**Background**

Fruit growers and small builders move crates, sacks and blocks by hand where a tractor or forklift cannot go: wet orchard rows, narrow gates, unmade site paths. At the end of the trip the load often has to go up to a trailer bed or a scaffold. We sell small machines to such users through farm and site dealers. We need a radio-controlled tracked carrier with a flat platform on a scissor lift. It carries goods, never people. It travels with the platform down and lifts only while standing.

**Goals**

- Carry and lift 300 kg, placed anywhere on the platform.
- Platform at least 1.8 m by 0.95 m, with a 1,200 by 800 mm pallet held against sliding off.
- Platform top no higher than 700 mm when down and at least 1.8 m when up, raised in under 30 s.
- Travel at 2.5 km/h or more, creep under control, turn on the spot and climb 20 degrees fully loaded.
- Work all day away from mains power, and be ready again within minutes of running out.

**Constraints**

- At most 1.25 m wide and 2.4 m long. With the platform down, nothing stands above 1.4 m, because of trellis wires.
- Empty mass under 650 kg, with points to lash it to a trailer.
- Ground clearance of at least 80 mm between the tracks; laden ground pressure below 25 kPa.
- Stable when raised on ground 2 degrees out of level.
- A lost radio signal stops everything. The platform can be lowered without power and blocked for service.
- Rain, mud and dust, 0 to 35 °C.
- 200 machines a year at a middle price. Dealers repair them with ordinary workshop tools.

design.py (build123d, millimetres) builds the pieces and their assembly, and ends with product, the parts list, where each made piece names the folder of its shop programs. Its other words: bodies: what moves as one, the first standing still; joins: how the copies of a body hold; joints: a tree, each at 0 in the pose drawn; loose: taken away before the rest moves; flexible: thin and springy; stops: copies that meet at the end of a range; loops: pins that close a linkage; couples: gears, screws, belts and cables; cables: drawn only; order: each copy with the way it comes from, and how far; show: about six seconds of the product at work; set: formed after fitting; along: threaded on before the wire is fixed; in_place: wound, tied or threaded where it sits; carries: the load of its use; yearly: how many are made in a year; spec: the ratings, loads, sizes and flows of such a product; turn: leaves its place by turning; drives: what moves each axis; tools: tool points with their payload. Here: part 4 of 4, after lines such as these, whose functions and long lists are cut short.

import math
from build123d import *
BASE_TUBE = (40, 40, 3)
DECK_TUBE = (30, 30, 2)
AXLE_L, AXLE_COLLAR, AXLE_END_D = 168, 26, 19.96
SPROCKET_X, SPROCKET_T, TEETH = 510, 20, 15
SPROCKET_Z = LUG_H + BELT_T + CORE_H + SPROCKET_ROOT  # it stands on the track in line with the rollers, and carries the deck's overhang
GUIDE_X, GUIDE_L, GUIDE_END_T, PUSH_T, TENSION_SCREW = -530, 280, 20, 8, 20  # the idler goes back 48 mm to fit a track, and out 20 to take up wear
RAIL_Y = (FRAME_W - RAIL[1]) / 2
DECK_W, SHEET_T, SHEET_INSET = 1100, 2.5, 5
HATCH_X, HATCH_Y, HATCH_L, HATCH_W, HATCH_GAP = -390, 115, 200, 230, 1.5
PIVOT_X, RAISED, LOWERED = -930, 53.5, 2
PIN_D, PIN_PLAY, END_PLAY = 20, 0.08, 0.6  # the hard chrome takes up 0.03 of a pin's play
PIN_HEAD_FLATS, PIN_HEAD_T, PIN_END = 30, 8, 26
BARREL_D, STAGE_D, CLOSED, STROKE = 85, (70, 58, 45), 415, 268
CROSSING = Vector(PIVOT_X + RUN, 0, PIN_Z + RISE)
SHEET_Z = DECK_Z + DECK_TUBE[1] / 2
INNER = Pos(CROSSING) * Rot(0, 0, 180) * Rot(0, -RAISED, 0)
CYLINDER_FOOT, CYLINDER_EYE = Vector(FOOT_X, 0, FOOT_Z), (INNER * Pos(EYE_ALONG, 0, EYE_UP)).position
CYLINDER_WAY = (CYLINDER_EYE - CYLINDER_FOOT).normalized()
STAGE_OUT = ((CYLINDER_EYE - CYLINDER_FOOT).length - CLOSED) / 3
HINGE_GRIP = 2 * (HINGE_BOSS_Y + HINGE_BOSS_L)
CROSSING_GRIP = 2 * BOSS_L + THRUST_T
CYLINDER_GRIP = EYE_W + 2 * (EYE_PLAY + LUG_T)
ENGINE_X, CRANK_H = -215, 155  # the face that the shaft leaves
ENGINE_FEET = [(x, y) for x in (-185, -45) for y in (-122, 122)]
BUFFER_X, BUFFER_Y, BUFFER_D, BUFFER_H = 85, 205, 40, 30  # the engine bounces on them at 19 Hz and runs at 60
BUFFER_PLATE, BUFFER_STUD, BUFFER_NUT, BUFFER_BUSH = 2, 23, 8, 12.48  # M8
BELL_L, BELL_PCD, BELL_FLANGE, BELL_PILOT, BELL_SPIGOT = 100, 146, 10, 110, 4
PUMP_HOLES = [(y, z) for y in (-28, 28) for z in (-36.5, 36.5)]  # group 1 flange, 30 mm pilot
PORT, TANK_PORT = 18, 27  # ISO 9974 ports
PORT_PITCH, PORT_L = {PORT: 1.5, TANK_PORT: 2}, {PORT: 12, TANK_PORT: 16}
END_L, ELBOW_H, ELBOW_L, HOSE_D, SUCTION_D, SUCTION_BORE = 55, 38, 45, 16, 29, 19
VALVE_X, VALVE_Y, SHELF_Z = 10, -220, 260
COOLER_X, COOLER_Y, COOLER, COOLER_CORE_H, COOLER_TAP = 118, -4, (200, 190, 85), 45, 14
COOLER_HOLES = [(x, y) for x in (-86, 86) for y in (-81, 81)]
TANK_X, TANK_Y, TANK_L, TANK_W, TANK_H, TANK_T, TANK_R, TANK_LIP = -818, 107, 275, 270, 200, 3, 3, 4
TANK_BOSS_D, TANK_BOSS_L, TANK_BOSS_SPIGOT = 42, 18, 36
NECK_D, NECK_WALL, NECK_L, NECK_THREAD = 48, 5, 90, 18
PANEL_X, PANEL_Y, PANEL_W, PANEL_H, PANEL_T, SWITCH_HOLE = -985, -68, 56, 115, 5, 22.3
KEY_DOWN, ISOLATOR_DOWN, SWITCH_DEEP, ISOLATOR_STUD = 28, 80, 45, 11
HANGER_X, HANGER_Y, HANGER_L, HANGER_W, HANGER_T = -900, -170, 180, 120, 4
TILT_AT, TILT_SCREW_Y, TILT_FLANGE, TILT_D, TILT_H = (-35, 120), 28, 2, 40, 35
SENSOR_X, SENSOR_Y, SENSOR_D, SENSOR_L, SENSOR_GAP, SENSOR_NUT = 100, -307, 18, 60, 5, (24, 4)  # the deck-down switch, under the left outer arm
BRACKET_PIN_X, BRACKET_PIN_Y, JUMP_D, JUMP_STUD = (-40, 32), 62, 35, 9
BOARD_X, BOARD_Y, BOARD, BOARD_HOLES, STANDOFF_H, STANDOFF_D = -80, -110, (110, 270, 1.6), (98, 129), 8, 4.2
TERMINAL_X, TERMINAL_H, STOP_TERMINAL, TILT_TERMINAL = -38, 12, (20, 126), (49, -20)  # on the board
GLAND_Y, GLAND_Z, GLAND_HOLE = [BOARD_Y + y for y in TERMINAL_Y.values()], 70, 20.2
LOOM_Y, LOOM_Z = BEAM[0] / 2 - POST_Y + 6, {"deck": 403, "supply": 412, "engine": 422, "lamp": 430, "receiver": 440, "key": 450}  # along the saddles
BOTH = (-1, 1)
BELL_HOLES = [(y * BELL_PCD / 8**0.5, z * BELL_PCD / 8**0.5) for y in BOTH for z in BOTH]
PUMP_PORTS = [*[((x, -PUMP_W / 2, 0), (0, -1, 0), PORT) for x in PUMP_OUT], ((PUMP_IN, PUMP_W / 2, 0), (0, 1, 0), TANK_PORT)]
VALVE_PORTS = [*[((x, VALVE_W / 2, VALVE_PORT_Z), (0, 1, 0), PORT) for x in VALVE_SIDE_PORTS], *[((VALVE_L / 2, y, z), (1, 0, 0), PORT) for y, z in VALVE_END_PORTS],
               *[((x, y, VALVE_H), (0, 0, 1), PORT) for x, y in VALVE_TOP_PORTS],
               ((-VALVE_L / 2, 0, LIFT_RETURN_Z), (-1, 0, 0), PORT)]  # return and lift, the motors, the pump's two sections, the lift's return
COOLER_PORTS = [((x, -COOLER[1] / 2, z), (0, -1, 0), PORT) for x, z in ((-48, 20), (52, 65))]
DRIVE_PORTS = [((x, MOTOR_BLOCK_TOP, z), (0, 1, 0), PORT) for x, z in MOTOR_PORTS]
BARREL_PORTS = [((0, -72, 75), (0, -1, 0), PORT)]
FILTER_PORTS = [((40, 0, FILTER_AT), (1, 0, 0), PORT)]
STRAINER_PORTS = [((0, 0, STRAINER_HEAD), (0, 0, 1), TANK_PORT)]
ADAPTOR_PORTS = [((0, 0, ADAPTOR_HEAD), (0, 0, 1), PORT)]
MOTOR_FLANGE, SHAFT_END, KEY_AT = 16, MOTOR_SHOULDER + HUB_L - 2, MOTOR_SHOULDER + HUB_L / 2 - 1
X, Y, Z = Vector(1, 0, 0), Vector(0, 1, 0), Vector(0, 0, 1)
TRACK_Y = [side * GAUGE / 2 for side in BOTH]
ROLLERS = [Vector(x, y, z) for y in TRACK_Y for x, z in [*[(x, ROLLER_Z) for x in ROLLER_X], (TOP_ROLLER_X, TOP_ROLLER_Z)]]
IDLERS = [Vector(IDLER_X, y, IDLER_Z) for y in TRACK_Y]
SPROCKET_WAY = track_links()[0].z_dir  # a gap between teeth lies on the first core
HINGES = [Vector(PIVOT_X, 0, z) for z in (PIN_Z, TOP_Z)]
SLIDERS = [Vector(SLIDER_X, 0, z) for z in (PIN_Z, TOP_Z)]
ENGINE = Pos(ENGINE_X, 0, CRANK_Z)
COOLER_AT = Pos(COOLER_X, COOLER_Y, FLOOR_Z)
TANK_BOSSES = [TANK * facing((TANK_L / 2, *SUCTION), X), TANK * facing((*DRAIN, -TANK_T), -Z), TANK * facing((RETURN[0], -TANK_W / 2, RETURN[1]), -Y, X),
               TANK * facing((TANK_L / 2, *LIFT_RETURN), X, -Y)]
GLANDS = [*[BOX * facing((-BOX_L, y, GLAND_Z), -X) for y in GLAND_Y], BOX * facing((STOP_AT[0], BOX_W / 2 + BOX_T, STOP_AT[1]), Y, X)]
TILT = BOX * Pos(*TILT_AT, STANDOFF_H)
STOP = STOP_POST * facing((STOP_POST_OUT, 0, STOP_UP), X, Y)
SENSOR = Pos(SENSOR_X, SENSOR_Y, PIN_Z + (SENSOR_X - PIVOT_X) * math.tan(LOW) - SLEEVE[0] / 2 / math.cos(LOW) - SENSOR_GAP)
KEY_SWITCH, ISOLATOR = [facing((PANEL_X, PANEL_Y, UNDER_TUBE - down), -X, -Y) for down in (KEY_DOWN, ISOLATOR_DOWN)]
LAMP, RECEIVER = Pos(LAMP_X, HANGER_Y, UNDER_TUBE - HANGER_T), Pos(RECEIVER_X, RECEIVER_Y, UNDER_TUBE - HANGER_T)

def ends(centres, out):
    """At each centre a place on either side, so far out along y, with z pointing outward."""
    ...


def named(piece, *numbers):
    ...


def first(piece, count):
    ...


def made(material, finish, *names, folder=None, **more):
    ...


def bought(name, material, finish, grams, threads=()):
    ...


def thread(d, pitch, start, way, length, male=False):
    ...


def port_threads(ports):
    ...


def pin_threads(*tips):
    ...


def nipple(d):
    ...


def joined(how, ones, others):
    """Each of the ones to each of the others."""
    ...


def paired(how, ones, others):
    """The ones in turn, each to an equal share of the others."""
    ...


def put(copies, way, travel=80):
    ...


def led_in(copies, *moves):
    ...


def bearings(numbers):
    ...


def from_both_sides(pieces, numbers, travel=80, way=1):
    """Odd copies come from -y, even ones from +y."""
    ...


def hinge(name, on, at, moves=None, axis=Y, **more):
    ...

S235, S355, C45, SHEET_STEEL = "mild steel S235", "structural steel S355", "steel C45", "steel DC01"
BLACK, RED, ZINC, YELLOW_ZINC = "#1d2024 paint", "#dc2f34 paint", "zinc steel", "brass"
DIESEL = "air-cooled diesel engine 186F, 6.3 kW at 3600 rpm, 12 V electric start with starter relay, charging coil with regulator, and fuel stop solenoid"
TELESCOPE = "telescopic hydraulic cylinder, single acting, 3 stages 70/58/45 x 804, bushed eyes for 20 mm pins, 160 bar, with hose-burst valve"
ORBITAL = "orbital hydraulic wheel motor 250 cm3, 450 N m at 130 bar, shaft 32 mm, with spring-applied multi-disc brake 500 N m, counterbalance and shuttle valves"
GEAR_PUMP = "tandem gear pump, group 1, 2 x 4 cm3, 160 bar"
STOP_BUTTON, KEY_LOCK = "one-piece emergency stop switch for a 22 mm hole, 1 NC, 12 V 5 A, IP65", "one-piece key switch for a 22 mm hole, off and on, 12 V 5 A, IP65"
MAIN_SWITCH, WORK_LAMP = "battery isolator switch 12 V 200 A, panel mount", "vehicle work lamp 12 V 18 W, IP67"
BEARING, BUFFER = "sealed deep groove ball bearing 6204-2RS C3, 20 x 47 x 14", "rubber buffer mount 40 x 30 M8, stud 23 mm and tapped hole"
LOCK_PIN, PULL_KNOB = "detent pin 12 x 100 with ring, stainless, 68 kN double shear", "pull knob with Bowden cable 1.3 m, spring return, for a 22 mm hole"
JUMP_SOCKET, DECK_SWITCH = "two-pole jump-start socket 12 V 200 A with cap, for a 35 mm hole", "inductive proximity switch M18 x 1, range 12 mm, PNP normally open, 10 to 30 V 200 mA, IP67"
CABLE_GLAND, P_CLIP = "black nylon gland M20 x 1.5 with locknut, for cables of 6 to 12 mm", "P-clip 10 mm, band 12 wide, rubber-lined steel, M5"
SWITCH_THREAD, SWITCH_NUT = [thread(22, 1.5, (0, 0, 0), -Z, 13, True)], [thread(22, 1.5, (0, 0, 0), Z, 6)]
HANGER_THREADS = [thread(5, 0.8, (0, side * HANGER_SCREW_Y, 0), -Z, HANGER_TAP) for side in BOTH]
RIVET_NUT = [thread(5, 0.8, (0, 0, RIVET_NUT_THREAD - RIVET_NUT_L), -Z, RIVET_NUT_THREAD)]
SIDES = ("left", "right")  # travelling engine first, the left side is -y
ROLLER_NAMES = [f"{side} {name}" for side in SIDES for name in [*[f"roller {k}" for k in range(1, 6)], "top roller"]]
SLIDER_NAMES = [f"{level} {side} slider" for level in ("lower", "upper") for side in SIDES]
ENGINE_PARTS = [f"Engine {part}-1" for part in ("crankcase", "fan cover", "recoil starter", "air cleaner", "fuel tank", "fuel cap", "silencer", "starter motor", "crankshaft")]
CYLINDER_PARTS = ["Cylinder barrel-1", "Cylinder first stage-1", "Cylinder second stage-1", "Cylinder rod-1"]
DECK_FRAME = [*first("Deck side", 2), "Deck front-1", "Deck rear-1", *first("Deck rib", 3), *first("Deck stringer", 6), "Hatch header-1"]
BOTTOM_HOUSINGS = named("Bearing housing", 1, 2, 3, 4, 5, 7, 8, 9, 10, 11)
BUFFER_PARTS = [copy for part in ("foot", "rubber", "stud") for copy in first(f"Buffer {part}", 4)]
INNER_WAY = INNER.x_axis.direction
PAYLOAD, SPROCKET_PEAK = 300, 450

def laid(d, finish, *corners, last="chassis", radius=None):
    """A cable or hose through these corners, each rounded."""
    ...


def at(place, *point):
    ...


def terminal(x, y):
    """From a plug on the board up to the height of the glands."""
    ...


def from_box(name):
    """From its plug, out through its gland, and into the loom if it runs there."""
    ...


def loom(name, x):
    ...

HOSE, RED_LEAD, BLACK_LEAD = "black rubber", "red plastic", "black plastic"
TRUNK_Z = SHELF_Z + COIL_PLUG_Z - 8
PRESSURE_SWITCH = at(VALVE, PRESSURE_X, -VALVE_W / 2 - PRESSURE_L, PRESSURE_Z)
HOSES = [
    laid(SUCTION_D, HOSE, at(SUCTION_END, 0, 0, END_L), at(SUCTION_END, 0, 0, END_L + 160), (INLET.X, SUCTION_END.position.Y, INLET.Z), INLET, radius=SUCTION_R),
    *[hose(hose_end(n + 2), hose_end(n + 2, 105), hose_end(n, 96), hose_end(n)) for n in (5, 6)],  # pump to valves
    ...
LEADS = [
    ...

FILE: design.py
    laid(6, BLACK_LEAD, (330, VALVE_Y, TRUNK_Z), (270, -180, TRUNK_Z), (270, -180, 215), at(COOLER_AT, COOLER[0] / 2 + 45, -70, 30), at(COOLER_AT, COOLER[0] / 2, -70, 30)),
    laid(10, BLACK_LEAD, *from_box("receiver"), loom("receiver", -690), at(RECEIVER, 80, 0, -30), at(RECEIVER, 22.5, 0, -30)),
    laid(6, BLACK_LEAD, *from_box("deck"), loom("deck", 190), at(SENSOR, 0, 0, -SENSOR_L - 32), at(SENSOR, 0, 0, -SENSOR_L)),
    laid(7, BLACK_LEAD, *from_box("key"), loom("key", -795), (-795, PANEL_Y, LOOM_Z["key"]), at(KEY_SWITCH, 0, 0, -SWITCH_DEEP - 40), at(KEY_SWITCH, 0, 0, -SWITCH_DEEP)),
    laid(7, BLACK_LEAD, *from_box("lamp"), loom("lamp", -740), *[at(LAMP, *point) for point in (
        (44, LOOM_Y - HANGER_Y, -25), (44, 66, -15), (-20, 68, -15), (-20, 68, -108), (0, 10, -115), (0, 10, -87))]),
    laid(6, BLACK_LEAD, *terminal(*STOP_TERMINAL), terminal(*STOP_TERMINAL)[1] + Y * 70, at(GLANDS[-1], 0, 0, -60), at(GLANDS[-1], 0, 0, 52),
         (980, 344, 420), (980, 175, 420), (1039, 175, 420), at(STOP, 0, 0, -SWITCH_DEEP - 26), at(STOP, 0, 0, -SWITCH_DEEP)),  # under the rear tube and up behind the post
    laid(5, BLACK_LEAD, (PRESSURE_SWITCH.X + 30, VALVE_Y, TRUNK_Z), (PRESSURE_SWITCH.X, VALVE_Y, TRUNK_Z), (PRESSURE_SWITCH.X, PRESSURE_SWITCH.Y - 19, TRUNK_Z),
         PRESSURE_SWITCH - Y * 19, PRESSURE_SWITCH),
    laid(4, BLACK_LEAD, *terminal(*TILT_TERMINAL), at(TILT, 0, 0, GLAND_Z - STANDOFF_H), at(TILT, 0, 0, TILT_H)),
]

product = {
    "name": "Tracked scissor lift platform carrier",
    "yearly": 200,
    "pieces": {
        **made(S355, BLACK, "Track beam", "Front beam", "Rear beam", "Lug beam", "Bearing housing", "Guide tube", "Foot lug", "Motor plate",
               "Sprocket hub", "Idler hub", "Idler disc", "Fork arm", "Fork yoke", "Fork slide", "Push plate", "Lashing hook"),
        **made(S235, BLACK, "Roller stool", "Bearer", "Post", "Saddle", "Tie tube", "Engine plate", "Tank bearer", "Crush sleeve", "Tank guard", "Side tube", "Front tube", "Gusset",
               "Switch panel", "Lamp hanger", "Battery stop", "Battery strap", "Tank body", "Tank hood", "Tank foot", "End washer", "Box sleeve", "Loom clip"),
        **made(S355, BLACK, "Guide end", threads=[thread(TENSION_SCREW, 2.5, (0, 0, 0), Z, GUIDE_END_T)]),
        **made(S235, BLACK, "Battery plate", "Valve shelf", "Rear tube", "Lid ledge", "Lid bar", "Mount rail", "Sensor tab", "Service bracket", "Pin keeper", "Stop post"),
        **made(S235, "bright steel", "Tank baffle"),  # bare, in the oil
        **made(S235, BLACK, "Exhaust pipe", "Exhaust stay"),  # heat-resisting paint
        **made(S235, BLACK, "Tank boss", threads=[thread(TANK_PORT, PORT_PITCH[TANK_PORT], (0, 0, TANK_BOSS_L), -Z, TANK_BOSS_L + TANK_T)]),
        **made(S235, BLACK, "Filler neck", threads=[thread(NECK_D, 2, (0, 0, NECK_L), -Z, NECK_THREAD, True)]),
        **made(SHEET_STEEL, BLACK, "Box tray", "Box end", "Stop end", "Box lid"),
        **made(S235, BLACK, "Base rail"),
        **made("structural steel S355MC", RED, "Deck rail"),
        **{**made(S235, BLACK, "Base rail plug", folder="rail_plug"), **made(S235, RED, "Deck rail plug", folder="rail_plug")},
        **{**made(S235, BLACK, "Base rail cap", folder="rail_cap"), **made(S235, RED, "Deck rail cap", folder="rail_cap")},
        **{**made(S355, BLACK, "Base hinge boss", folder="hinge_boss"), **made(S355, RED, "Deck hinge boss", folder="hinge_boss")},
        **made(S355, RED, "Arm", "Arm sleeve", "Cross tube", "Crossing boss", "Cross member", "Head lug"),
        **made(S235, RED, "Deck side", "Deck front", "Deck rear", "Deck rib", "Deck stringer", "Hatch header", "Deck sheet", "Hatch", "Hatch bar", "Oil hatch", "Oil hatch bar", "Pallet stop", "Stake socket", "Socket floor", "Stake", "Stake cap"),
        **made(C45, ZINC, "Slider roller"),
        **made(C45, ZINC, "Idler spacer", "Wheel spacer", folder="idler_spacer"),
        **made(C45, "chrome", "Stub axle"),
        **made(C45, ZINC, "Axle", threads=pin_threads(-AXLE_L / 2, AXLE_L / 2)),
        **made(C45, "chrome", "Hinge pin", threads=pin_threads(-HINGE_GRIP / 2 - PIN_END, HINGE_GRIP / 2 + PIN_END)),
        **made(C45, "chrome", "Crossing pin", threads=pin_threads(CROSSING_GRIP + END_PLAY + PIN_END)),
        **made(C45, "chrome", "Cylinder pin", threads=pin_threads(CYLINDER_GRIP + END_PLAY + PIN_END)),
        **made("cast iron", BLACK, "Track wheel"),
        **made("wear steel 450 HB", BLACK, "Sprocket"),
        **made("rubber NR", "black rubber", "Rest pad"),
        **made("foam", "black rubber", "Battery pad", "Lid gasket"),  # closed-cell EPDM sponge
        **made("FR4", "green", "Relay board"),
        "Bearing outer ring": bought(BEARING, "bearing steel 100Cr6", "bright steel", 70),
        "Bearing inner ring": bought(BEARING, "bearing steel 100Cr6", "bright steel", 36),
        "Shaft seal": bought("rotary shaft seal 30 x 47 x 7, type AS, nbr", "rubber", "black rubber", 15.8),
        "Buffer foot": bought(BUFFER, "zinc steel", ZINC, 22.2, [thread(8, 1.25, (0, 0, BUFFER_H), -Z, BUFFER_NUT)]),
        "Buffer rubber": {**bought(BUFFER, "rubber, 55 shore a", "black rubber", 36.6), "flexible": True},
        "Buffer stud": bought(BUFFER, "zinc steel", ZINC, 28, [thread(8, 1.25, (0, 0, 0), -Z, BUFFER_STUD, True)]),
        "Lock pin": bought(LOCK_PIN, "stainless steel 304", "stainless steel", 109.4),
        "Lock pin ring": bought(LOCK_PIN, "stainless steel 304", "stainless steel", 3),
        "Washer M16": {"bought": "ISO7089 M16"},
        "Thrust washer": {"bought": "ISO7089 M20"},
        "Heavy washer": bought("heavy washer DIN 7349 M16, 17 x 40 x 6", "steel", "zinc steel", 48),
        "Stake pin": bought("clevis pin ISO2341 B 10 x 50, 3.2 mm cross hole, zinc-plated", "free-cutting steel", "zinc steel", 38),
        "Stake washer": bought("heavy washer DIN 7349 M10, 10.5 x 25 x 4", "steel", "zinc steel", 13),
        "Split pin": {**bought("opened split pin ISO1234 3.2 x 20, in 10 mm pin, zinc-plated steel", "mild steel", "zinc steel", 1.4), "set": True},
        "Locknut M16": {"bought": "ISO7040 M16"},  # 40 N m on the pins, 80 on the axles
        **{name: {"bought": "ISO7040 M8"} for name in ("Tank nut", "Valve nut", "Strap nut", "Buffer nut")},
        "Box nut": bought("hexagon weld nut DIN 929 M8", "mild steel", BLACK, 6, [thread(8, 1.25, (0, 0, 0), Z, 6.5)]),
        **{name: {**bought(f"blind rivet nut M5, reduced head, steel, set in a wall of {tube[2]} mm", "zinc steel", ZINC, 1.6, RIVET_NUT), "set": True}
           for name, tube in (("Base rivet nut", BASE_TUBE), ("Deck rivet nut", DECK_TUBE))},
        "Tension nut": {"bought": "ISO4035 M20"},
        **{name: {"bought": f"ISO4017 {size}"} for name, size in {  # those without a locknut are fitted with medium threadlocker
            "Tension screw": "M20x100", "Motor bolt": "M12x30", "Sprocket bolt": "M10x25", "Engine bolt": "M10x25", "Box bolt": "M8x50",
            "Tank bolt": "M8x45", "Bell bolt": "M8x25", "Valve bolt": "M8x25", "Strap bolt": "M8x20", "Cap screw": "M5x16", "Lid screw": "M5x10", "Oil hatch screw": "M5x10", "Hanger screw": "M5x16",
            "Clip screw": "M5x16", "Buffer bolt": "M8x12", "Cooler bolt": "M8x16"}.items()},
        "Clip nut": {"bought": "ISO7040 M5"},
        "P-clip band": bought(P_CLIP, "zinc steel", ZINC, 5),
        "P-clip liner": {**bought(P_CLIP, "rubber", "black rubber", 1), "flexible": True},
        "Pump bolt": {"bought": "ISO4762 M6x25"},
        "Lid washer": {"bought": "NYLON M5"},  # seals the screw's hole
        "Board screw": {"bought": "ISO7045 M3x6"},
        "Standoff": {"bought": "STANDOFF M3x8"},
        "Bush": bought("wrapped composite bush 20 x 23 x 25", "mild steel strip with sintered bronze and PTFE lining", "tin-plated steel", 19),
        "Circlip": bought("shaft circlip DIN 471 20 x 1.2, groove 19 x 1.3", "spring steel", "blackened spring steel", 1.3),
        "Sprocket key": bought("parallel key DIN6885 A 10 x 8 x 50, steel C45", C45, "bright steel", 30),
        "Track": bought("rubber track 180 x 60 x 58, steel cords and cores", "rubber NR", "#2b2c2f rubber", 31000),
        "Track motor": bought(ORBITAL, "cast iron", "#2f8fd0 paint", 15000, port_threads(DRIVE_PORTS)),
        "Track motor shaft": bought(ORBITAL, "steel", "bright steel", 1100, [thread(10, 1.5, (0, 0, SHAFT_END), -Z, 24)]),
        "Cylinder barrel": bought(TELESCOPE, "steel", RED, 5600, port_threads(BARREL_PORTS)),
        "Cylinder first stage": bought(TELESCOPE, "steel, hard chromed", "chrome", 3100),
        "Cylinder second stage": bought(TELESCOPE, "steel, hard chromed", "chrome", 2700),
        "Cylinder rod": bought(TELESCOPE, "steel, hard chromed", "chrome", 4500),
        "Engine crankcase": bought(DIESEL, "aluminium", "cast aluminium", 35400, [*[thread(8, 1.25, (0, y, z), -X, 20) for y, z in BELL_HOLES],
                                                                                *[thread(10, 1.5, (x, y, -CRANK_H), Z, 22) for x, y in ENGINE_FEET]]),
        "Engine fan cover": bought(DIESEL, "steel", "#c4143c paint", 2000),
        "Engine recoil starter": bought(DIESEL, "steel", BLACK, 1200),
        "Engine air cleaner": bought(DIESEL, "steel", "#2a2c30 paint", 1300),
        "Engine fuel tank": bought(DIESEL, "steel", "#d8164a paint", 2200),
        "Engine fuel cap": bought(DIESEL, "steel", "chrome", 100),
        "Engine silencer": bought(DIESEL, "steel", ZINC, 2700),
        "Engine starter motor": bought(DIESEL, "steel", BLACK, 2500),
        "Engine crankshaft": bought(DIESEL, "steel", "bright steel", 550),
        "Coupling": bought("jaw coupling size 24, bores 25 and 12 with keyways", "steel", "blackened steel", 900),
        "Bell housing": bought("pump bell housing, engine flange 146 to pump group 1", "aluminium", "cast aluminium", 1900, [thread(6, 1, (BELL_L, y, z), -X, 18) for y, z in PUMP_HOLES]),
        "Pump": bought(GEAR_PUMP, "aluminium", "cast aluminium", 2700, port_threads(PUMP_PORTS)),
        "Pump shaft": bought(GEAR_PUMP, "steel", "bright steel", 70),
        "Valve bank": bought("hydraulic valve bank, 2 proportional spools and 1 solenoid spool NG6 12 V 26 W, 2 bypass compensators with reliefs 130 bar; lift section with relief 53 bar, "
                             "flow control 6.5 l/min both ways, load-holding valve, pressure switch 20 to 50 bar on the cylinder's side of it, cable-pulled lowering valve and a tank port of its own", "steel", "#4a4d58 paint", 15000, port_threads(VALVE_PORTS)),
        "Oil cooler": bought("hydraulic oil cooler 38 W/K at 28 l/min, with fan 12 V 48 W, thermostat 50 C and bypass valve", "aluminium", BLACK, 3800,
                             port_threads(COOLER_PORTS) + [thread(8, 1.25, (x, y, 0), Z, COOLER_TAP) for x, y in COOLER_HOLES]),
        "Exhaust clamp": bought("exhaust band clamp 35 mm with M6 bolt", "stainless steel 304", "stainless steel", 55),
        "Exhaust lagging": bought("knitted glass-fibre exhaust sleeve, bore 34, wall 5, 550 C", "glass-fibre fabric", "#45464a fabric", 70),
        "Hose elbow": bought("hydraulic hose end DN10, 90 degrees, with adaptor M18 x 1.5", "steel", YELLOW_ZINC, 150, nipple(PORT)),
        "Hose end": bought("hydraulic hose end DN10, straight, with adaptor M18 x 1.5", "steel", YELLOW_ZINC, 120, nipple(PORT)),
        "Suction end": bought("hydraulic hose end DN19, straight, M27 x 2", "steel", YELLOW_ZINC, 230, nipple(TANK_PORT)),
        "Suction elbow": bought("hydraulic hose end DN19, 90 degrees, with adaptor M27 x 2", "steel", YELLOW_ZINC, 300, nipple(TANK_PORT)),
        "Suction strainer": bought("tank-mounted suction strainer M27 x 2, 30 l/min, 150 micron", "steel", ZINC, 260, nipple(TANK_PORT) + port_threads(STRAINER_PORTS)),
        "Drain plug": bought("hexagon screw plug M27 x 2 with sealing ring", "steel", ZINC, 125, nipple(TANK_PORT)),
        "Tank adaptor": bought("hydraulic adaptor, male M27 x 2 to female M18 x 1.5, with sealing ring", "steel", ZINC, 90, nipple(TANK_PORT) + port_threads(ADAPTOR_PORTS)),
        "Return filter": bought("spin-on hydraulic return filter 40 l/min, 10 micron", "steel", "#39414f paint", 950, nipple(TANK_PORT) + port_threads(FILTER_PORTS)),
        "Filler cap": bought("filler breather cap M48 x 2 with seal and dipstick", "PA6", "black plastic", 65, [thread(NECK_D, 2, (0, 0, 0), -Z, 14)]),
        "Battery": bought("lead-acid starter battery 12 V 36 Ah", "PP", "black plastic", 10000),
        "Battery fuse": bought("battery post clamp with covered two-way fuse block, 12 V, fuses 200 A and 30 A", "PA6", "red plastic", 160),
        "Battery clamp": bought("battery post clamp for 25 mm2 cable", "brass", "brass", 55),
        "Gland": bought(CABLE_GLAND, "PA6", "black plastic", 13, [thread(20, 1.5, (0, 0, 0), -Z, 9, True)]),
        "Gland nut": bought(CABLE_GLAND, "PA6", "black plastic", 2, [thread(20, 1.5, (0, 0, 0), Z, 5)]),
        "Stop button": bought(STOP_BUTTON, "PA6", "red plastic", 50, SWITCH_THREAD),
        "Stop button nut": bought(STOP_BUTTON, "PA6", "grey plastic", 4, SWITCH_NUT),
        "Lowering knob": bought(PULL_KNOB, "PA6", "black plastic", 160, SWITCH_THREAD),
        "Lowering knob nut": bought(PULL_KNOB, "PA6", "grey plastic", 4, SWITCH_NUT),
        "Jump socket": bought(JUMP_SOCKET, "PA6", "black plastic", 140, [thread(JUMP_D, 1.5, (0, 0, 0), -Z, 13, True)]),
        "Jump socket nut": bought(JUMP_SOCKET, "PA6", "grey plastic", 6, [thread(JUMP_D, 1.5, (0, 0, 0), Z, 6)]),
        "Deck switch": bought(DECK_SWITCH, "brass", "chrome", 60, [thread(SENSOR_D, 1, (0, 0, 0), -Z, SENSOR_L, True)]),
        "Deck switch nut": bought(DECK_SWITCH, "brass", "chrome", 8, [thread(SENSOR_D, 1, (0, 0, 0), Z, SENSOR_NUT[1])]),
        "Tilt switch": bought("damped tilt switch, opens at 3 degrees all round, 12 V 1 A", "PA6", "black plastic", 70),
        "Key switch": bought(KEY_LOCK, "zinc alloy", "chrome", 80, SWITCH_THREAD),
        "Key switch nut": bought(KEY_LOCK, "PA6", "grey plastic", 3, SWITCH_NUT),
        "Isolator": bought(MAIN_SWITCH, "PA6", "black plastic", 150, [thread(22, 1.5, (0, 0, 8), -Z, 8, True)]),
        "Isolator nut": bought(MAIN_SWITCH, "PA6", "grey plastic", 3, SWITCH_NUT),
        "Work lamp lens": bought(WORK_LAMP, "PC", "#4c515a plastic", 20),
        "Work lamp screw": bought(WORK_LAMP, "steel", ZINC, 3),
        "Work lamp": bought(WORK_LAMP, "aluminium", BLACK, 380, HANGER_THREADS),
        "Receiver": bought("radio remote control receiver 12 V, paired with its hold-to-run hand transmitter, stop output, 4 ramped PWM outputs 2.5 A, 4 switched outputs, all off on loss of signal, IP65", "PA6", "#f0a020 plastic", 300, HANGER_THREADS),
    },
    "bodies": {
        "chassis": ["Track beam-1"],
        "outer frame": [*named("Arm", 1, 2), *named("Arm sleeve", 1, 2), *named("Cross tube", 1, 4), *named("Crossing boss", 1, 2), *named("Bush", 1, 2, 9, 10, 11, 12),
                        *named("Stub axle", 3, 4), *named("Circlip", 3, 4), *first("Crossing pin", 2), *first("Thrust washer", 2), *first("Heavy washer", 2), *named("Locknut M16", 31, 32)],
        "inner frame": [*named("Arm", 3, 4), *named("Arm sleeve", 3, 4), *named("Cross tube", 2, 3), *named("Crossing boss", 3, 4), *named("Bush", 3, 4, 13, 14, 15, 16),
                        *named("Stub axle", 1, 2), *named("Circlip", 1, 2), "Cross member-1", *first("Head lug", 2), "Pin keeper-2", "Cylinder pin-2", "Washer M16-30", "Locknut M16-30"],
        "deck": [*DECK_FRAME, "Oil hatch-1", *first("Oil hatch bar", 2), *first("Oil hatch screw", 2), *first("Pallet stop", 4), *named("Stake cap", 5, 6, 7, 8), "Deck sheet-1", "Hinge pin-2", *named("Locknut M16", 35, 36), *first("Deck rivet nut", 4), *named("Cap screw", 5, 6, 7, 8),
                 *[copy for piece in ("Deck rail", "Deck rail plug", "Deck rail cap", "Deck hinge boss") for copy in first(piece, 2)],
                 *[copy for piece in ("Stake socket", "Socket floor", "Stake", "Stake cap", "Stake pin", "Stake washer", "Split pin") for copy in first(piece, 4)]],
        "hatch": ["Hatch-1", *first("Hatch bar", 2)],
        "barrel": ["Cylinder barrel-1", "Hose elbow-6"],
        "first stage": ["Cylinder first stage-1"],
        "second stage": ["Cylinder second stage-1"],
        "rod": ["Cylinder rod-1"],
        "crankshaft": ["Engine crankshaft-1", "Coupling-1", "Pump shaft-1"],
        **{name: [f"Slider roller-{k}", f"Bush-{k + 4}"] for k, name in enumerate(SLIDER_NAMES, 1)},
        **{f"{side} sprocket": [f"{piece}-{k}" for piece in ("Sprocket", "Sprocket hub", "Track motor shaft", "Sprocket key", "End washer", "Sprocket bolt")] for k, side in enumerate(SIDES, 1)},
        **{f"{side} idler": [f"Idler disc-{k}", f"Idler hub-{k}", *[copy for piece in ("Bearing outer ring", "Shaft seal") for copy in named(piece, 2 * k + 23, 2 * k + 24)]] for k, side in enumerate(SIDES, 1)},
        **{name: [f"Axle-{k}", *[copy for piece in ("Track wheel", "Wheel spacer", "Bearing inner ring", "Washer M16", "Locknut M16") for copy in named(piece, 2 * k - 1, 2 * k)]]
           for k, name in enumerate(ROLLER_NAMES, 1)},
    },
    "joins": [  # all welds are MIG fillets
        *paired("weld", first("Track beam", 2), BOTTOM_HOUSINGS),
        *paired("weld", first("Track beam", 2), first("Roller stool", 2)),
        *paired("weld", first("Roller stool", 2), named("Bearing housing", 6, 12)),
        *paired("weld", first("Track beam", 2), first("Guide tube", 2)),
        *paired("weld", first("Guide tube", 2), first("Guide end", 2)),
        *joined("weld", ["Front beam-1"], first("Guide tube", 2) + first("Bearer", 2) + named("Post", 1, 3) + first("Tank bearer", 2)),
        *joined("weld", ["Rear beam-1"], first("Track beam", 2) + first("Bearer", 2) + named("Post", 2, 4) + first("Foot lug", 2) + first("Motor plate", 2) + ["Lug beam-1"]),
        *joined("weld", ["Lug beam-1"], first("Bearer", 2) + first("Foot lug", 2)),
        *joined("weld", first("Bearer", 2), ["Battery plate-1"]),
        *paired("weld", first("Bearer", 2), first("Mount rail", 2)),
        *joined("weld", ["Front beam-1"], first("Gusset", 2)),
        *paired("weld", named("Post", 1, 3), first("Gusset", 2)),
        *paired("weld", ["Foot lug-1", "Head lug-2"], first("Pin keeper", 2)),
        ["Exhaust pipe-1", "Exhaust stay-1", "weld"],
        ["Exhaust pipe-1", "Exhaust clamp-1", "clamp"],
        ["Bearer-1", "Valve shelf-1", "weld"],
        ["Battery plate-1", "Battery stop-1", "weld"],
        ["Battery strap-1", "Battery pad-1", "glue"],
        *joined("clamp", ["Battery-1"], ["Battery fuse-1", "Battery clamp-1"]),
        *paired("weld", named("Post", 1, 2, 4), first("Loom clip", 3)),
        *joined("weld", ["Rear tube-1"], first("Box sleeve", 3)),
        *joined("stake", first("Base rivet nut", 4), ["Rear tube-1"]),
        *joined("stake", first("Deck rivet nut", 4), ["Deck rear-1"]),
        *paired("weld", named("Post", 2, 4), first("Motor plate", 2)),
        *joined("weld", ["Tie tube-1"], first("Motor plate", 2)),
        *joined("weld", ["Tank guard-1"], first("Tank bearer", 2)),
        *paired("weld", first("Tank bearer", 2), first("Crush sleeve", 4)),
        *paired("weld", first("Post", 4), first("Saddle", 4)),
        *paired("weld", first("Side tube", 2), first("Saddle", 4)),
        *joined("weld", first("Side tube", 2), ["Front tube-1", "Rear tube-1"]),
        *paired("weld", first("Side tube", 2), first("Base rail", 2)),
        *paired("weld", first("Base rail", 2), first("Base rail plug", 2)),
        *paired("weld", first("Base rail", 2), first("Base hinge boss", 2)),
        *paired("weld", ["Front tube-1", "Rear tube-1"], first("Lashing hook", 4)),
        *paired("weld", first("Side tube", 2), named("Lashing hook", 1, 3, 2, 4)),
        *joined("weld", ["Front tube-1"], ["Switch panel-1", "Lamp hanger-1"]),
        ["Rear tube-1", "Stop post-1", "weld"],
        *paired("weld", ["Side tube-1", "Base rail-2"], ["Sensor tab-1", "Service bracket-1"]),
        *joined("snap", ["Service bracket-1"], first("Lock pin", 2)),
        *paired("glue", first("Base rail", 2), first("Rest pad", 4)),
        *paired("press", first("Idler hub", 2), named("Bearing outer ring", 25, 26, 27, 28)),
        *paired("press", first("Bearing housing", 12) + first("Idler hub", 2), first("Shaft seal", 28)),
        *paired("press", first("Axle", 14), first("Bearing inner ring", 28)),
        *paired("weld", first("Idler hub", 2), first("Idler disc", 2)),
        *paired("weld", first("Fork yoke", 2), first("Fork arm", 4)),
        *paired("weld", first("Fork yoke", 2), first("Fork slide", 2)),
        *paired("weld", first("Fork slide", 2), first("Push plate", 2)),
        *paired("weld", first("Sprocket hub", 2), first("Sprocket", 2)),
        *paired("weld", first("Arm", 4), first("Arm sleeve", 4)),
        *paired("weld", first("Arm", 4), first("Crossing boss", 4)),
        *paired("weld", first("Arm sleeve", 4), first("Crossing boss", 4)),
        *joined("weld", named("Arm", 1, 2), named("Cross tube", 1, 4)),
        *joined("weld", named("Arm", 3, 4), named("Cross tube", 2, 3)),
        *joined("weld", ["Cross member-1"], named("Arm sleeve", 3, 4) + first("Head lug", 2)),
        *paired("press", named("Cross tube", 1, 2), first("Bush", 4)),
        *paired("press", first("Slider roller", 4), named("Bush", 5, 6, 7, 8)),
        *paired("press", first("Crossing boss", 4), named("Bush", 9, 11, 10, 12, 13, 15, 14, 16)),
        *paired("press", named("Cross tube", 3, 4), first("Stub axle", 4)),
        *paired("snap", first("Stub axle", 4), first("Circlip", 4)),
        *joined("weld", first("Deck side", 2), ["Deck front-1", "Deck rear-1", *first("Deck rib", 3)]),
        *paired("weld", ["Deck front-1", "Deck rib-2", "Deck rib-3"], first("Deck stringer", 6)),
        *paired("weld", ["Deck rib-1", "Deck rib-3", "Deck rear-1"], first("Deck stringer", 6)),
        *joined("weld", first("Deck rail", 2), ["Deck front-1", "Deck rear-1", "Hatch header-1", *first("Deck rib", 3)]),
        *paired("weld", first("Deck rail", 2), first("Deck rail plug", 2)),
        *paired("weld", first("Deck rail", 2), first("Deck hinge boss", 2)),
        *joined("weld", ["Deck sheet-1"], DECK_FRAME + first("Stake socket", 4) + first("Pallet stop", 4)),
        *paired("weld", [*first("Deck side", 2), "Deck front-1", "Deck rear-1"], first("Pallet stop", 4)),
        *paired("weld", first("Pallet stop", 4), named("Stake cap", 5, 6, 7, 8)),
        *paired("weld", first("Deck side", 2), named("Stake socket", 1, 3, 2, 4)),
        *paired("weld", first("Stake socket", 4), first("Socket floor", 4)),
        *joined("weld", ["Hatch-1"], first("Hatch bar", 2)),
        *joined("weld", first("Deck stringer", 2), first("Oil hatch bar", 2)),
        *paired("weld", first("Stake", 4), first("Stake cap", 4)),
        *joined("weld", ["Tank body-1"], ["Tank hood-1", "Tank baffle-1", *named("Tank boss", 1, 2, 4)]),
        *joined("weld", ["Tank hood-1"], ["Tank boss-3", "Filler neck-1", *first("Tank foot", 2)]),
        *joined("weld", ["Box tray-1"], ["Box end-1", "Stop end-1", *first("Box nut", 3)]),
        ["Box lid-1", "Lid bar-1", "weld"],
        ["Box lid-1", "Lid gasket-1", "glue"],
        *paired("weld", ["Box end-1", "Stop end-1"], first("Lid ledge", 2)),
        *joined("press", ["Box tray-1"], first("Standoff", 8)),
    ],

    "joints": [
        hinge("lift", "chassis", HINGES[0], "outer frame", -Y, range=[LOWERED - RAISED, 0]),
        hinge("crossing", "outer frame", CROSSING, "inner frame", range=[2 * (LOWERED - RAISED), 0]),
        hinge("deck hinge", "inner frame", HINGES[1], "deck", range=[0, RAISED - LOWERED]),
        hinge("cylinder foot", "chassis", CYLINDER_FOOT, "barrel", range=[-8, 8]),
        # The stages run out one after another, the thickest first; here they share the stroke
        *[{"name": stage, "type": "slide", "on": on, "moves": stage, "at": list(CYLINDER_FOOT), "axis": list(CYLINDER_WAY), "range": [-STAGE_OUT, STROKE - STAGE_OUT]}
          for on, stage in (("barrel", "first stage"), ("first stage", "second stage"), ("second stage", "rod"))],
        *[hinge(name, frame, place.position) for name, frame, place in zip(SLIDER_NAMES, ["inner frame"] * 2 + ["outer frame"] * 2, ends(SLIDERS, RAIL_Y - 5))],
        {"name": "hatch", "type": "slide", "on": "deck", "moves": "hatch", "at": [HATCH_X, HATCH_Y, SHEET_Z], "axis": list(Z), "range": [0, 60], "loose": True},
        hinge("crankshaft", "chassis", ENGINE.position, axis=X),
        *[hinge(f"{side} sprocket", "chassis", (SPROCKET_X, y, SPROCKET_Z)) for side, y in zip(SIDES, TRACK_Y)],
        *[hinge(f"{side} idler", "chassis", centre) for side, centre in zip(SIDES, IDLERS)],
        *[hinge(name, "chassis", centre) for name, centre in zip(ROLLER_NAMES, ROLLERS)],
    ],
    "loops": [
        *[{"between": [rails, name], "type": "slot", "along": list(X), "at": list(place.position), "axis": list(Y)}
          for name, rails, place in zip(SLIDER_NAMES, ["chassis"] * 2 + ["deck"] * 2, ends(SLIDERS, RAIL_Y - 5))],
        {"between": ["rod", "inner frame"], "at": list(CYLINDER_EYE), "axis": list(Y)},
    ],
    "couples": [
        *[{"follows": f"{side} idler", "drive": f"{side} sprocket", "between": [f"Idler disc-{k}", f"Sprocket-{k}"], "belt": f"Track-{k}"} for k, side in enumerate(SIDES, 1)],
        *[{"follows": name, "drive": f"{SIDES[k // 6]} sprocket", "between": [f"Track wheel-{2 * k + 1}", f"Sprocket-{k // 6 + 1}"], "belt": f"Track-{k // 6 + 1}"}
          for k, name in enumerate(ROLLER_NAMES)],
    ],
    "stops": [
        {"joint": "lift", "at": LOWERED - RAISED, "between": ["Deck rail-1", "Rest pad-1"]}, {"joint": "hatch", "at": 0, "between": ["Hatch-1", "Deck rib-1"]}],
    "drives": [  # the lift is held by its seat valve, the tracks by their motors' spring-applied brakes
        # The lift on the mean of its stages, deck down, at 44 and 50 bar, with its mean speed. Stage by stage the payload needs 27, 31 and 45 bar; the relief opens at 53.
        {"joint": "lift", "by": ["Cylinder barrel-1", "Cylinder rod-1"], "rated": 9200, "peak": 10500, "speed": 2.5, "brake": True},
        *[{"joint": f"{side} sprocket", "by": [f"Track motor-{k}", f"Track motor shaft-{k}"], "rated": 380, "peak": SPROCKET_PEAK, "speed": 308, "brake": True} for k, side in enumerate(SIDES, 1)],
        {"joint": "crankshaft", "by": ["Engine crankcase-1", "Engine crankshaft-1"], "rated": 16.7, "peak": 18.7, "speed": 21600},
    ],
    "tools": [{"on": "Deck sheet-1", "at": [0, 0, SHEET_Z + SHEET_T], "payload_kg": PAYLOAD}],
    "carries": [{"on": ["Deck sheet-1"], "newtons": round(PAYLOAD * 9.81)}],
    # Rails: the battery (12 V 36 Ah, charged by the engine's coil) feeds the starter (150 A) through a 200 A fuse on 25 mm2, and the board's XT60 plug through
    # a 30 A fuse on 2 x 4 mm2. Both return to the engine's earth stud, and from there through the isolator to the minus post. The jump-start socket lies
    # across the battery, behind the 200 A fuse. On the board F1 is 15 A, and no plug fits another's header.
    # Stop button and key switch lie in series (F2, 5 A) with the receiver, whose stop output holds master relay K1 (16 A). Its rail (13 A at most) feeds the fuel
    # solenoid (1 A, "engine" cable), the cooler's fan (4 A, "valves" cable), the deck switch ("deck" cable) and every other relay: the button, the key, the
    # transmitter's stop or a lost signal stops the engine, centres every valve and lets the brakes in.
    # The receiver's four PWM outputs (2.2 A, "valves" cable) meter the tracks from a creep to full speed, with ramps of 1 s. They are fed by K6, which the deck
    # switch holds only while the deck is within 10 mm of its pads: it doesn't travel with the deck up. The switched outputs work K2 and K3 (up and down, 2.2 A,
    # "valves" cable), K4 (starter relay, 2 A, "engine" cable) and K5 (1.5 A, "lamp" cable). K2's coil returns through the tilt switch: it doesn't lift on more than 3 degrees.
    # From there it goes on through the valve bank's pressure switch, which K6's break contact bridges once the deck has left its pads: it doesn't lift off with an overload.
    # Oil: the pump's two sections of 14 l/min feed one track each, and each spills what isn't asked for at 8 bar over its load; the lift takes 6.5 of the first's. The oil
    # returns through cooler and filter: the 1.8 kW lost at rated travel keep the oil 40 K over the air. Only the lift's oil has a hose of its own to the tank,
    # free of their back pressure, so that the empty deck sinks in cold oil too. Hoses and the Bowden cable are drawn as cables
    "cables": HOSES + LEADS,
    "order": [
        put(first("Track beam", 2), Z), put(BOTTOM_HOUSINGS, -Z), put(first("Roller stool", 2) + first("Guide tube", 2), Z), put(named("Bearing housing", 6, 12), Z),
        put(first("Guide end", 2), X), put(["Front beam-1", "Rear beam-1"], Z), put(first("Bearer", 2), -Z), put(["Lug beam-1"], -Z), put(first("Foot lug", 2), -X),
        put(["Pin keeper-1"], -Y, 20), put(["Battery plate-1", *first("Mount rail", 2)], -Z), put(["Valve shelf-1", "Battery stop-1", *first("Post", 4), *first("Tank bearer", 2)], Z, 130), put(["Tank guard-1", *first("Crush sleeve", 4)], Z),
        put(first("Motor plate", 2), X), put(["Tie tube-1"], X), put(first("Gusset", 2), Z, 200), put(first("Saddle", 4), Z), put(first("Loom clip", 2), Y, 20), put(["Loom clip-3"], -Y, 20),
        put(first("Side tube", 2), Z), put(["Front tube-1", "Rear tube-1"], Z), put(first("Box sleeve", 3) + first("Base rivet nut", 4), X),
        put(first("Base rail", 2), Z), *from_both_sides(["Base hinge boss"], (1, 2)), put(first("Base rail plug", 2), -X),
        put([*first("Lashing hook", 4), "Switch panel-1", "Lamp hanger-1", "Stop post-1"], -Z, 30), put(["Sensor tab-1", "Service bracket-1"], Y, 30), put(first("Rest pad", 4), Z),

        *[step for axles, out, outer in ((range(1, 7), -Y, 1), (range(7, 13), Y, 0)) for step in (
            put(bearings(2 * k - 1 + outer for k in axles), -out, 30), put(named("Axle", *axles), out, 130), put(bearings(2 * k - outer for k in axles), out, 70))],
        *[step for piece, travel in (("Shaft seal", 55), ("Wheel spacer", 55), ("Track wheel", 55), ("Washer M16", 30), ("Locknut M16", 30)) for step in from_both_sides([piece], range(1, 25), travel)],
        *[step for k, side in enumerate(SIDES, 1) for out, a, b in [(Y * (2 * k - 3), 2 * k + 23, 2 * k + 24)] for step in (
            {"group": f"{side} idler", "steps": [
                put([f"Idler hub-{k}"], Z), put([f"Idler disc-{k}"], Y), put(bearings([b]), Y), put([f"Axle-{k + 12}"], -Y, 130),
                put(bearings([a]), -Y), *from_both_sides(["Shaft seal"], (a, b)), *from_both_sides(["Idler spacer"], (2 * k - 1, 2 * k))]},
            {"group": f"{side} fork", "steps": [put([f"Fork slide-{k}"], Z), put([f"Push plate-{k}"], X), put([f"Fork yoke-{k}"], -X), put(named("Fork arm", 2 * k - 1, 2 * k), -X)]},
            put([f"@{side} fork"], -X, 300), put([f"@{side} idler"], -X, 130), *from_both_sides(["Washer M16"], (a, b), 30), *from_both_sides(["Locknut M16"], (a, b), 30),
            {"group": f"{side} tensioner", "steps": [put([f"Tension screw-{k}"], Z), put([f"Tension nut-{k}"], -X)]}, led_in([f"@{side} tensioner"], X * 70, out * 200),
            led_in([f"Track motor-{k}", f"Track motor shaft-{k}"], out * -165, Z * 450), led_in(named("Motor bolt", *range(4 * k - 3, 4 * k + 1)), out * -200, Z * 450),
            put([f"Sprocket key-{k}"], SPROCKET_WAY, 20), {"group": f"{side} sprocket", "steps": [put([f"Sprocket hub-{k}"], Z), put([f"Sprocket-{k}"], out)]},
            put([f"@{side} sprocket"], out), put([f"End washer-{k}"], out), put([f"Sprocket bolt-{k}"], out))],
        {"put": first("Track", 2), "in_place": "wound"},  # endless: levered on from the side with the idlers drawn back, then tensioned

        *[step for k, out, moves in ((1, Y, [Y * 140, Z * 420]), (2, Z, [Z * 420])) for step in (
            led_in([f"P-clip band-{k}", f"P-clip liner-{k}"], *moves), led_in([f"Clip screw-{k}"], *moves), put([f"Clip nut-{k}"], -out, 30))],
        put(BUFFER_PARTS, Z, 420), put(first("Buffer bolt", 4), -Z, 30), put(["Engine plate-1"], Z, 420), put(first("Buffer nut", 4), Z, 420),
        put(["Oil cooler-1"], Z, 420), put(first("Cooler bolt", 4), -Z, 30), put(named("Hose elbow", 1, 2), -Y, 20),
        led_in(["Valve bank-1"], Z * 10, Y * 45, Z * 420), put(named("Hose elbow", 3, 5), Y, 20), put(["Battery-1"], Z, 420), put(first("Valve bolt", 4), Z, 420), put(first("Strap bolt", 2), -Z, 30),
        *[led_in(named("Valve nut", k, k + 1), Z * -25, X * 60 * side, Z * 420) for k, side in zip((1, 3), BOTH)],
        {"group": "strap", "steps": [put(["Battery strap-1"], Z), put(["Battery pad-1"], -Z, 220)]}, put(["@strap"], Z, 420),
        put(first("Strap nut", 2) + ["Battery fuse-1", "Battery clamp-1"], Z, 30),
        put(first("Hose end", 4), X, 20), put(["Hose end-9"], -X, 20), put(named("Hose end", 5, 6) + named("Hose elbow", 7, 8, 9, 10), Z, 20),
        put(["Stop button-1"], X), put(["Stop button nut-1"], -X, 45),
        put(["Lowering knob-1", "Jump socket-1"], Y), put(["Lowering knob nut-1", "Jump socket nut-1"], -Y, 45),
        put(first("Lock pin", 2) + first("Lock pin ring", 2), Z, 120),
        {"group": "deck switch", "steps": [put(["Deck switch-1"], Z), put(["Deck switch nut-1"], -Z)]}, put(["@deck switch"], Z, 40), led_in(["Deck switch nut-2"], Z * -40, Y * -260),
        put(["Isolator-1"], X), put(["Isolator nut-1"], -X), put(["Key switch-1"], -X), put(["Key switch nut-1"], X),
        put(["Work lamp-1", "Work lamp lens-1", "Work lamp screw-1", "Receiver-1"], -Z), put(first("Hanger screw", 4), Z),
        {"group": "control box", "steps": [
            put(["Box tray-1"], Z), put(first("Box nut", 3), -X, 20), put(first("Standoff", 8), -Z), put(["Box end-1"], -Y), put(["Stop end-1"], Y), put(first("Lid ledge", 2), Z),
            put(first("Gland", 7), -X), put(first("Gland nut", 7), X, 20), put(["Gland-8"], Y), put(["Gland nut-8"], -Y, 20),
            put(["Relay board-1", "Tilt switch-1"], Z, 120), put(first("Board screw", 8), Z),
            {"group": "lid", "steps": [put(["Box lid-1"], Z), put(["Lid bar-1"], -Z), put(["Lid gasket-1"], -Z)]}, put(["@lid"], Z), put(first("Lid washer", 4), Z), put(first("Lid screw", 4), Z)]},
        put(["@control box"], -Z, 120), put(first("Box bolt", 3), X),  # with the deck down, the box comes off this way to change a fuse

        {"group": "inner frame", "steps": [
            put(named("Cross tube", 2, 3), Z), *from_both_sides(["Arm"], (3, 4), 130), *from_both_sides(["Arm sleeve"], (3, 4)), *from_both_sides(["Crossing boss"], (3, 4)),
            put(["Cross member-1"], INNER.z_axis.direction), put(first("Head lug", 2), -INNER_WAY), put(["Pin keeper-2"], -Y, 20),
            *from_both_sides(["Bush"], (3, 4, 15, 16)), *from_both_sides(["Bush"], (13, 14), way=-1), *from_both_sides(["Stub axle"], (1, 2))]},
        {"group": "scissor", "steps": [
            put(named("Cross tube", 1, 4), Z), *from_both_sides(["Arm"], (1, 2)), *from_both_sides(["Arm sleeve"], (1, 2)), *from_both_sides(["Crossing boss"], (1, 2)),
            *from_both_sides(["Bush"], (1, 2, 11, 12)), *from_both_sides(["Bush"], (9, 10), way=-1), *from_both_sides(["Stub axle"], (3, 4)),
            {**put(["@inner frame"], -INNER_WAY, 1300), "turn": {"at": list(CROSSING), "axis": list(INNER_WAY), "angle": 90}},
            put(first("Thrust washer", 2), X), *from_both_sides(["Crossing pin"], (1, 2), 140),
            *from_both_sides(["Heavy washer"], (1, 2), way=-1), *from_both_sides(["Locknut M16"], (31, 32), way=-1),
            *from_both_sides(["Slider roller"], range(1, 5)), *from_both_sides(["Bush"], range(5, 9)), *from_both_sides(["Circlip"], range(1, 5), 20)]},
        led_in(["@scissor"], X * 840, Z * 200),
        put(["Hinge pin-1"], -Y, 830), *from_both_sides(["Locknut M16"], (33, 34), 30),

        {"group": "oil tank", "steps": [
            put(["Tank body-1"], Z), put(named("Tank boss", 1, 4), X), put(["Tank boss-2"], -Z), put(["Tank baffle-1"], Z, 220), put(["Tank hood-1"], Z, 220), put(["Tank boss-3"], -Y), put(["Filler neck-1"], Z),
            *from_both_sides(["Tank foot"], (1, 2)), put(["Drain plug-1"], -Z), put(["Filler cap-1"], Z, 200)]},
        led_in(["@oil tank"], X * 55, Z * 350), put(first("Tank bolt", 4), Z, 50), put(first("Tank nut", 4), -Z, 30),
        put(["Return filter-1"], -Y, 20), put(["Suction strainer-1"], X, 190), put(["Tank adaptor-1"], X, 20), put(["Hose elbow-4", "Hose elbow-11", "Suction end-1"], X, 20),
        {"group": "power pack", "steps": [
            put(ENGINE_PARTS, Z), put(["Coupling-1"], X), put(["Bell housing-1"], X, 110),
            {"group": "exhaust", "steps": [put(["Exhaust pipe-1"], Z), put(["Exhaust stay-1"], -X), put(["Exhaust lagging-1"], Z, 220), put(["Exhaust clamp-1"], Z)]},
            put(["@exhaust"], -Z, 45), put(first("Bell bolt", 4), X), put(["Pump-1", "Pump shaft-1"], X), put(first("Pump bolt", 4), X),
            put(named("Hose end", 7, 8), Z), put(["Suction elbow-1"], -Z)]},
        led_in(["@power pack"], Z * 520, X * -1100), put(first("Engine bolt", 4), -Z, 30),
        {**led_in(CYLINDER_PARTS, CYLINDER_WAY.rotate(Axis.Y, -5) * 700, X * -1200), "turn": {"at": list(CYLINDER_FOOT), "axis": list(-Y), "angle": 5}},
        *[step for k in (1, 2) for step in (put([f"Cylinder pin-{k}"], -Y, 110), put([f"Washer M16-{k + 28}"], Y, 30), put([f"Locknut M16-{k + 28}"], Y, 30))],
        put(["Hose elbow-6"], -Y, 20),

        {"group": "deck", "steps": [
            put(first("Deck side", 2), Z), put(["Deck front-1", "Deck rear-1", *first("Deck rib", 3)], Z), put(first("Deck stringer", 6), Z), put(first("Deck rail", 2), -Z),
            put(["Hatch header-1", *first("Oil hatch bar", 2)], Z), *from_both_sides(["Deck hinge boss"], (1, 2)), put(first("Deck rail plug", 2), -X), put(["Deck sheet-1"], Z), put(first("Stake socket", 4), Z),
            put(first("Pallet stop", 4), Z), put(named("Stake cap", 5, 6, 7, 8), Z),
            put(first("Socket floor", 4), -Z), put(first("Deck rivet nut", 4), X)]},
        led_in(["@deck"], X * -840, Z * 200),
        put(["Hinge pin-2"], -Y, 830), *from_both_sides(["Locknut M16"], (35, 36), 30),
        put(first("Base rail cap", 2) + first("Deck rail cap", 2), X, 20), put(first("Cap screw", 8), X, 20),
        {"group": "hatch", "steps": [put(["Hatch-1"], Z), put(first("Hatch bar", 2), -Z)]}, put(["@hatch"], Z),
        put(["Oil hatch-1"], Z), put(first("Oil hatch screw", 2), Z),
        *[step for k in range(1, 5) for step in ({"group": f"stake {k}", "steps": [put([f"Stake-{k}"], Z), put([f"Stake cap-{k}"], Z)]}, put([f"@stake {k}"], Z))],
        led_in(first("Stake pin", 4), X * 70, Z * -100), led_in(first("Stake washer", 4), X * -30, Z * -100), *from_both_sides(["Split pin"], range(1, 5), 30, way=-1),
    ],
    "show": [
        {"move": {"lift": LOWERED - RAISED, "crankshaft": 720}, "seconds": 2},
        {"move": {"left sprocket": -360, "right sprocket": -360, "crankshaft": 1440}, "seconds": 1.5, "steady": True},
        {"move": {"left sprocket": -540, "right sprocket": -180, "crankshaft": 1800}, "seconds": 0.7, "steady": True},
        {"move": {"lift": 0, "crankshaft": 2520}, "seconds": 2},
    ],
    "spec": {
        "grams": 560000,
        "size": [None, DECK_W, None],
        "volts": 12,
        "loads": [{"joint": f"{side} sprocket", "newton_metres": SPROCKET_PEAK} for side in SIDES],
        "flows": [{"of": "hydraulic oil", "bar": 0.2, "in": list(at(TANK_BOSSES[2], 0, 0, 0)), "out": list(at(TANK_BOSSES[0], 0, 0, 0)), "bore": SUCTION_BORE}],
    },
}
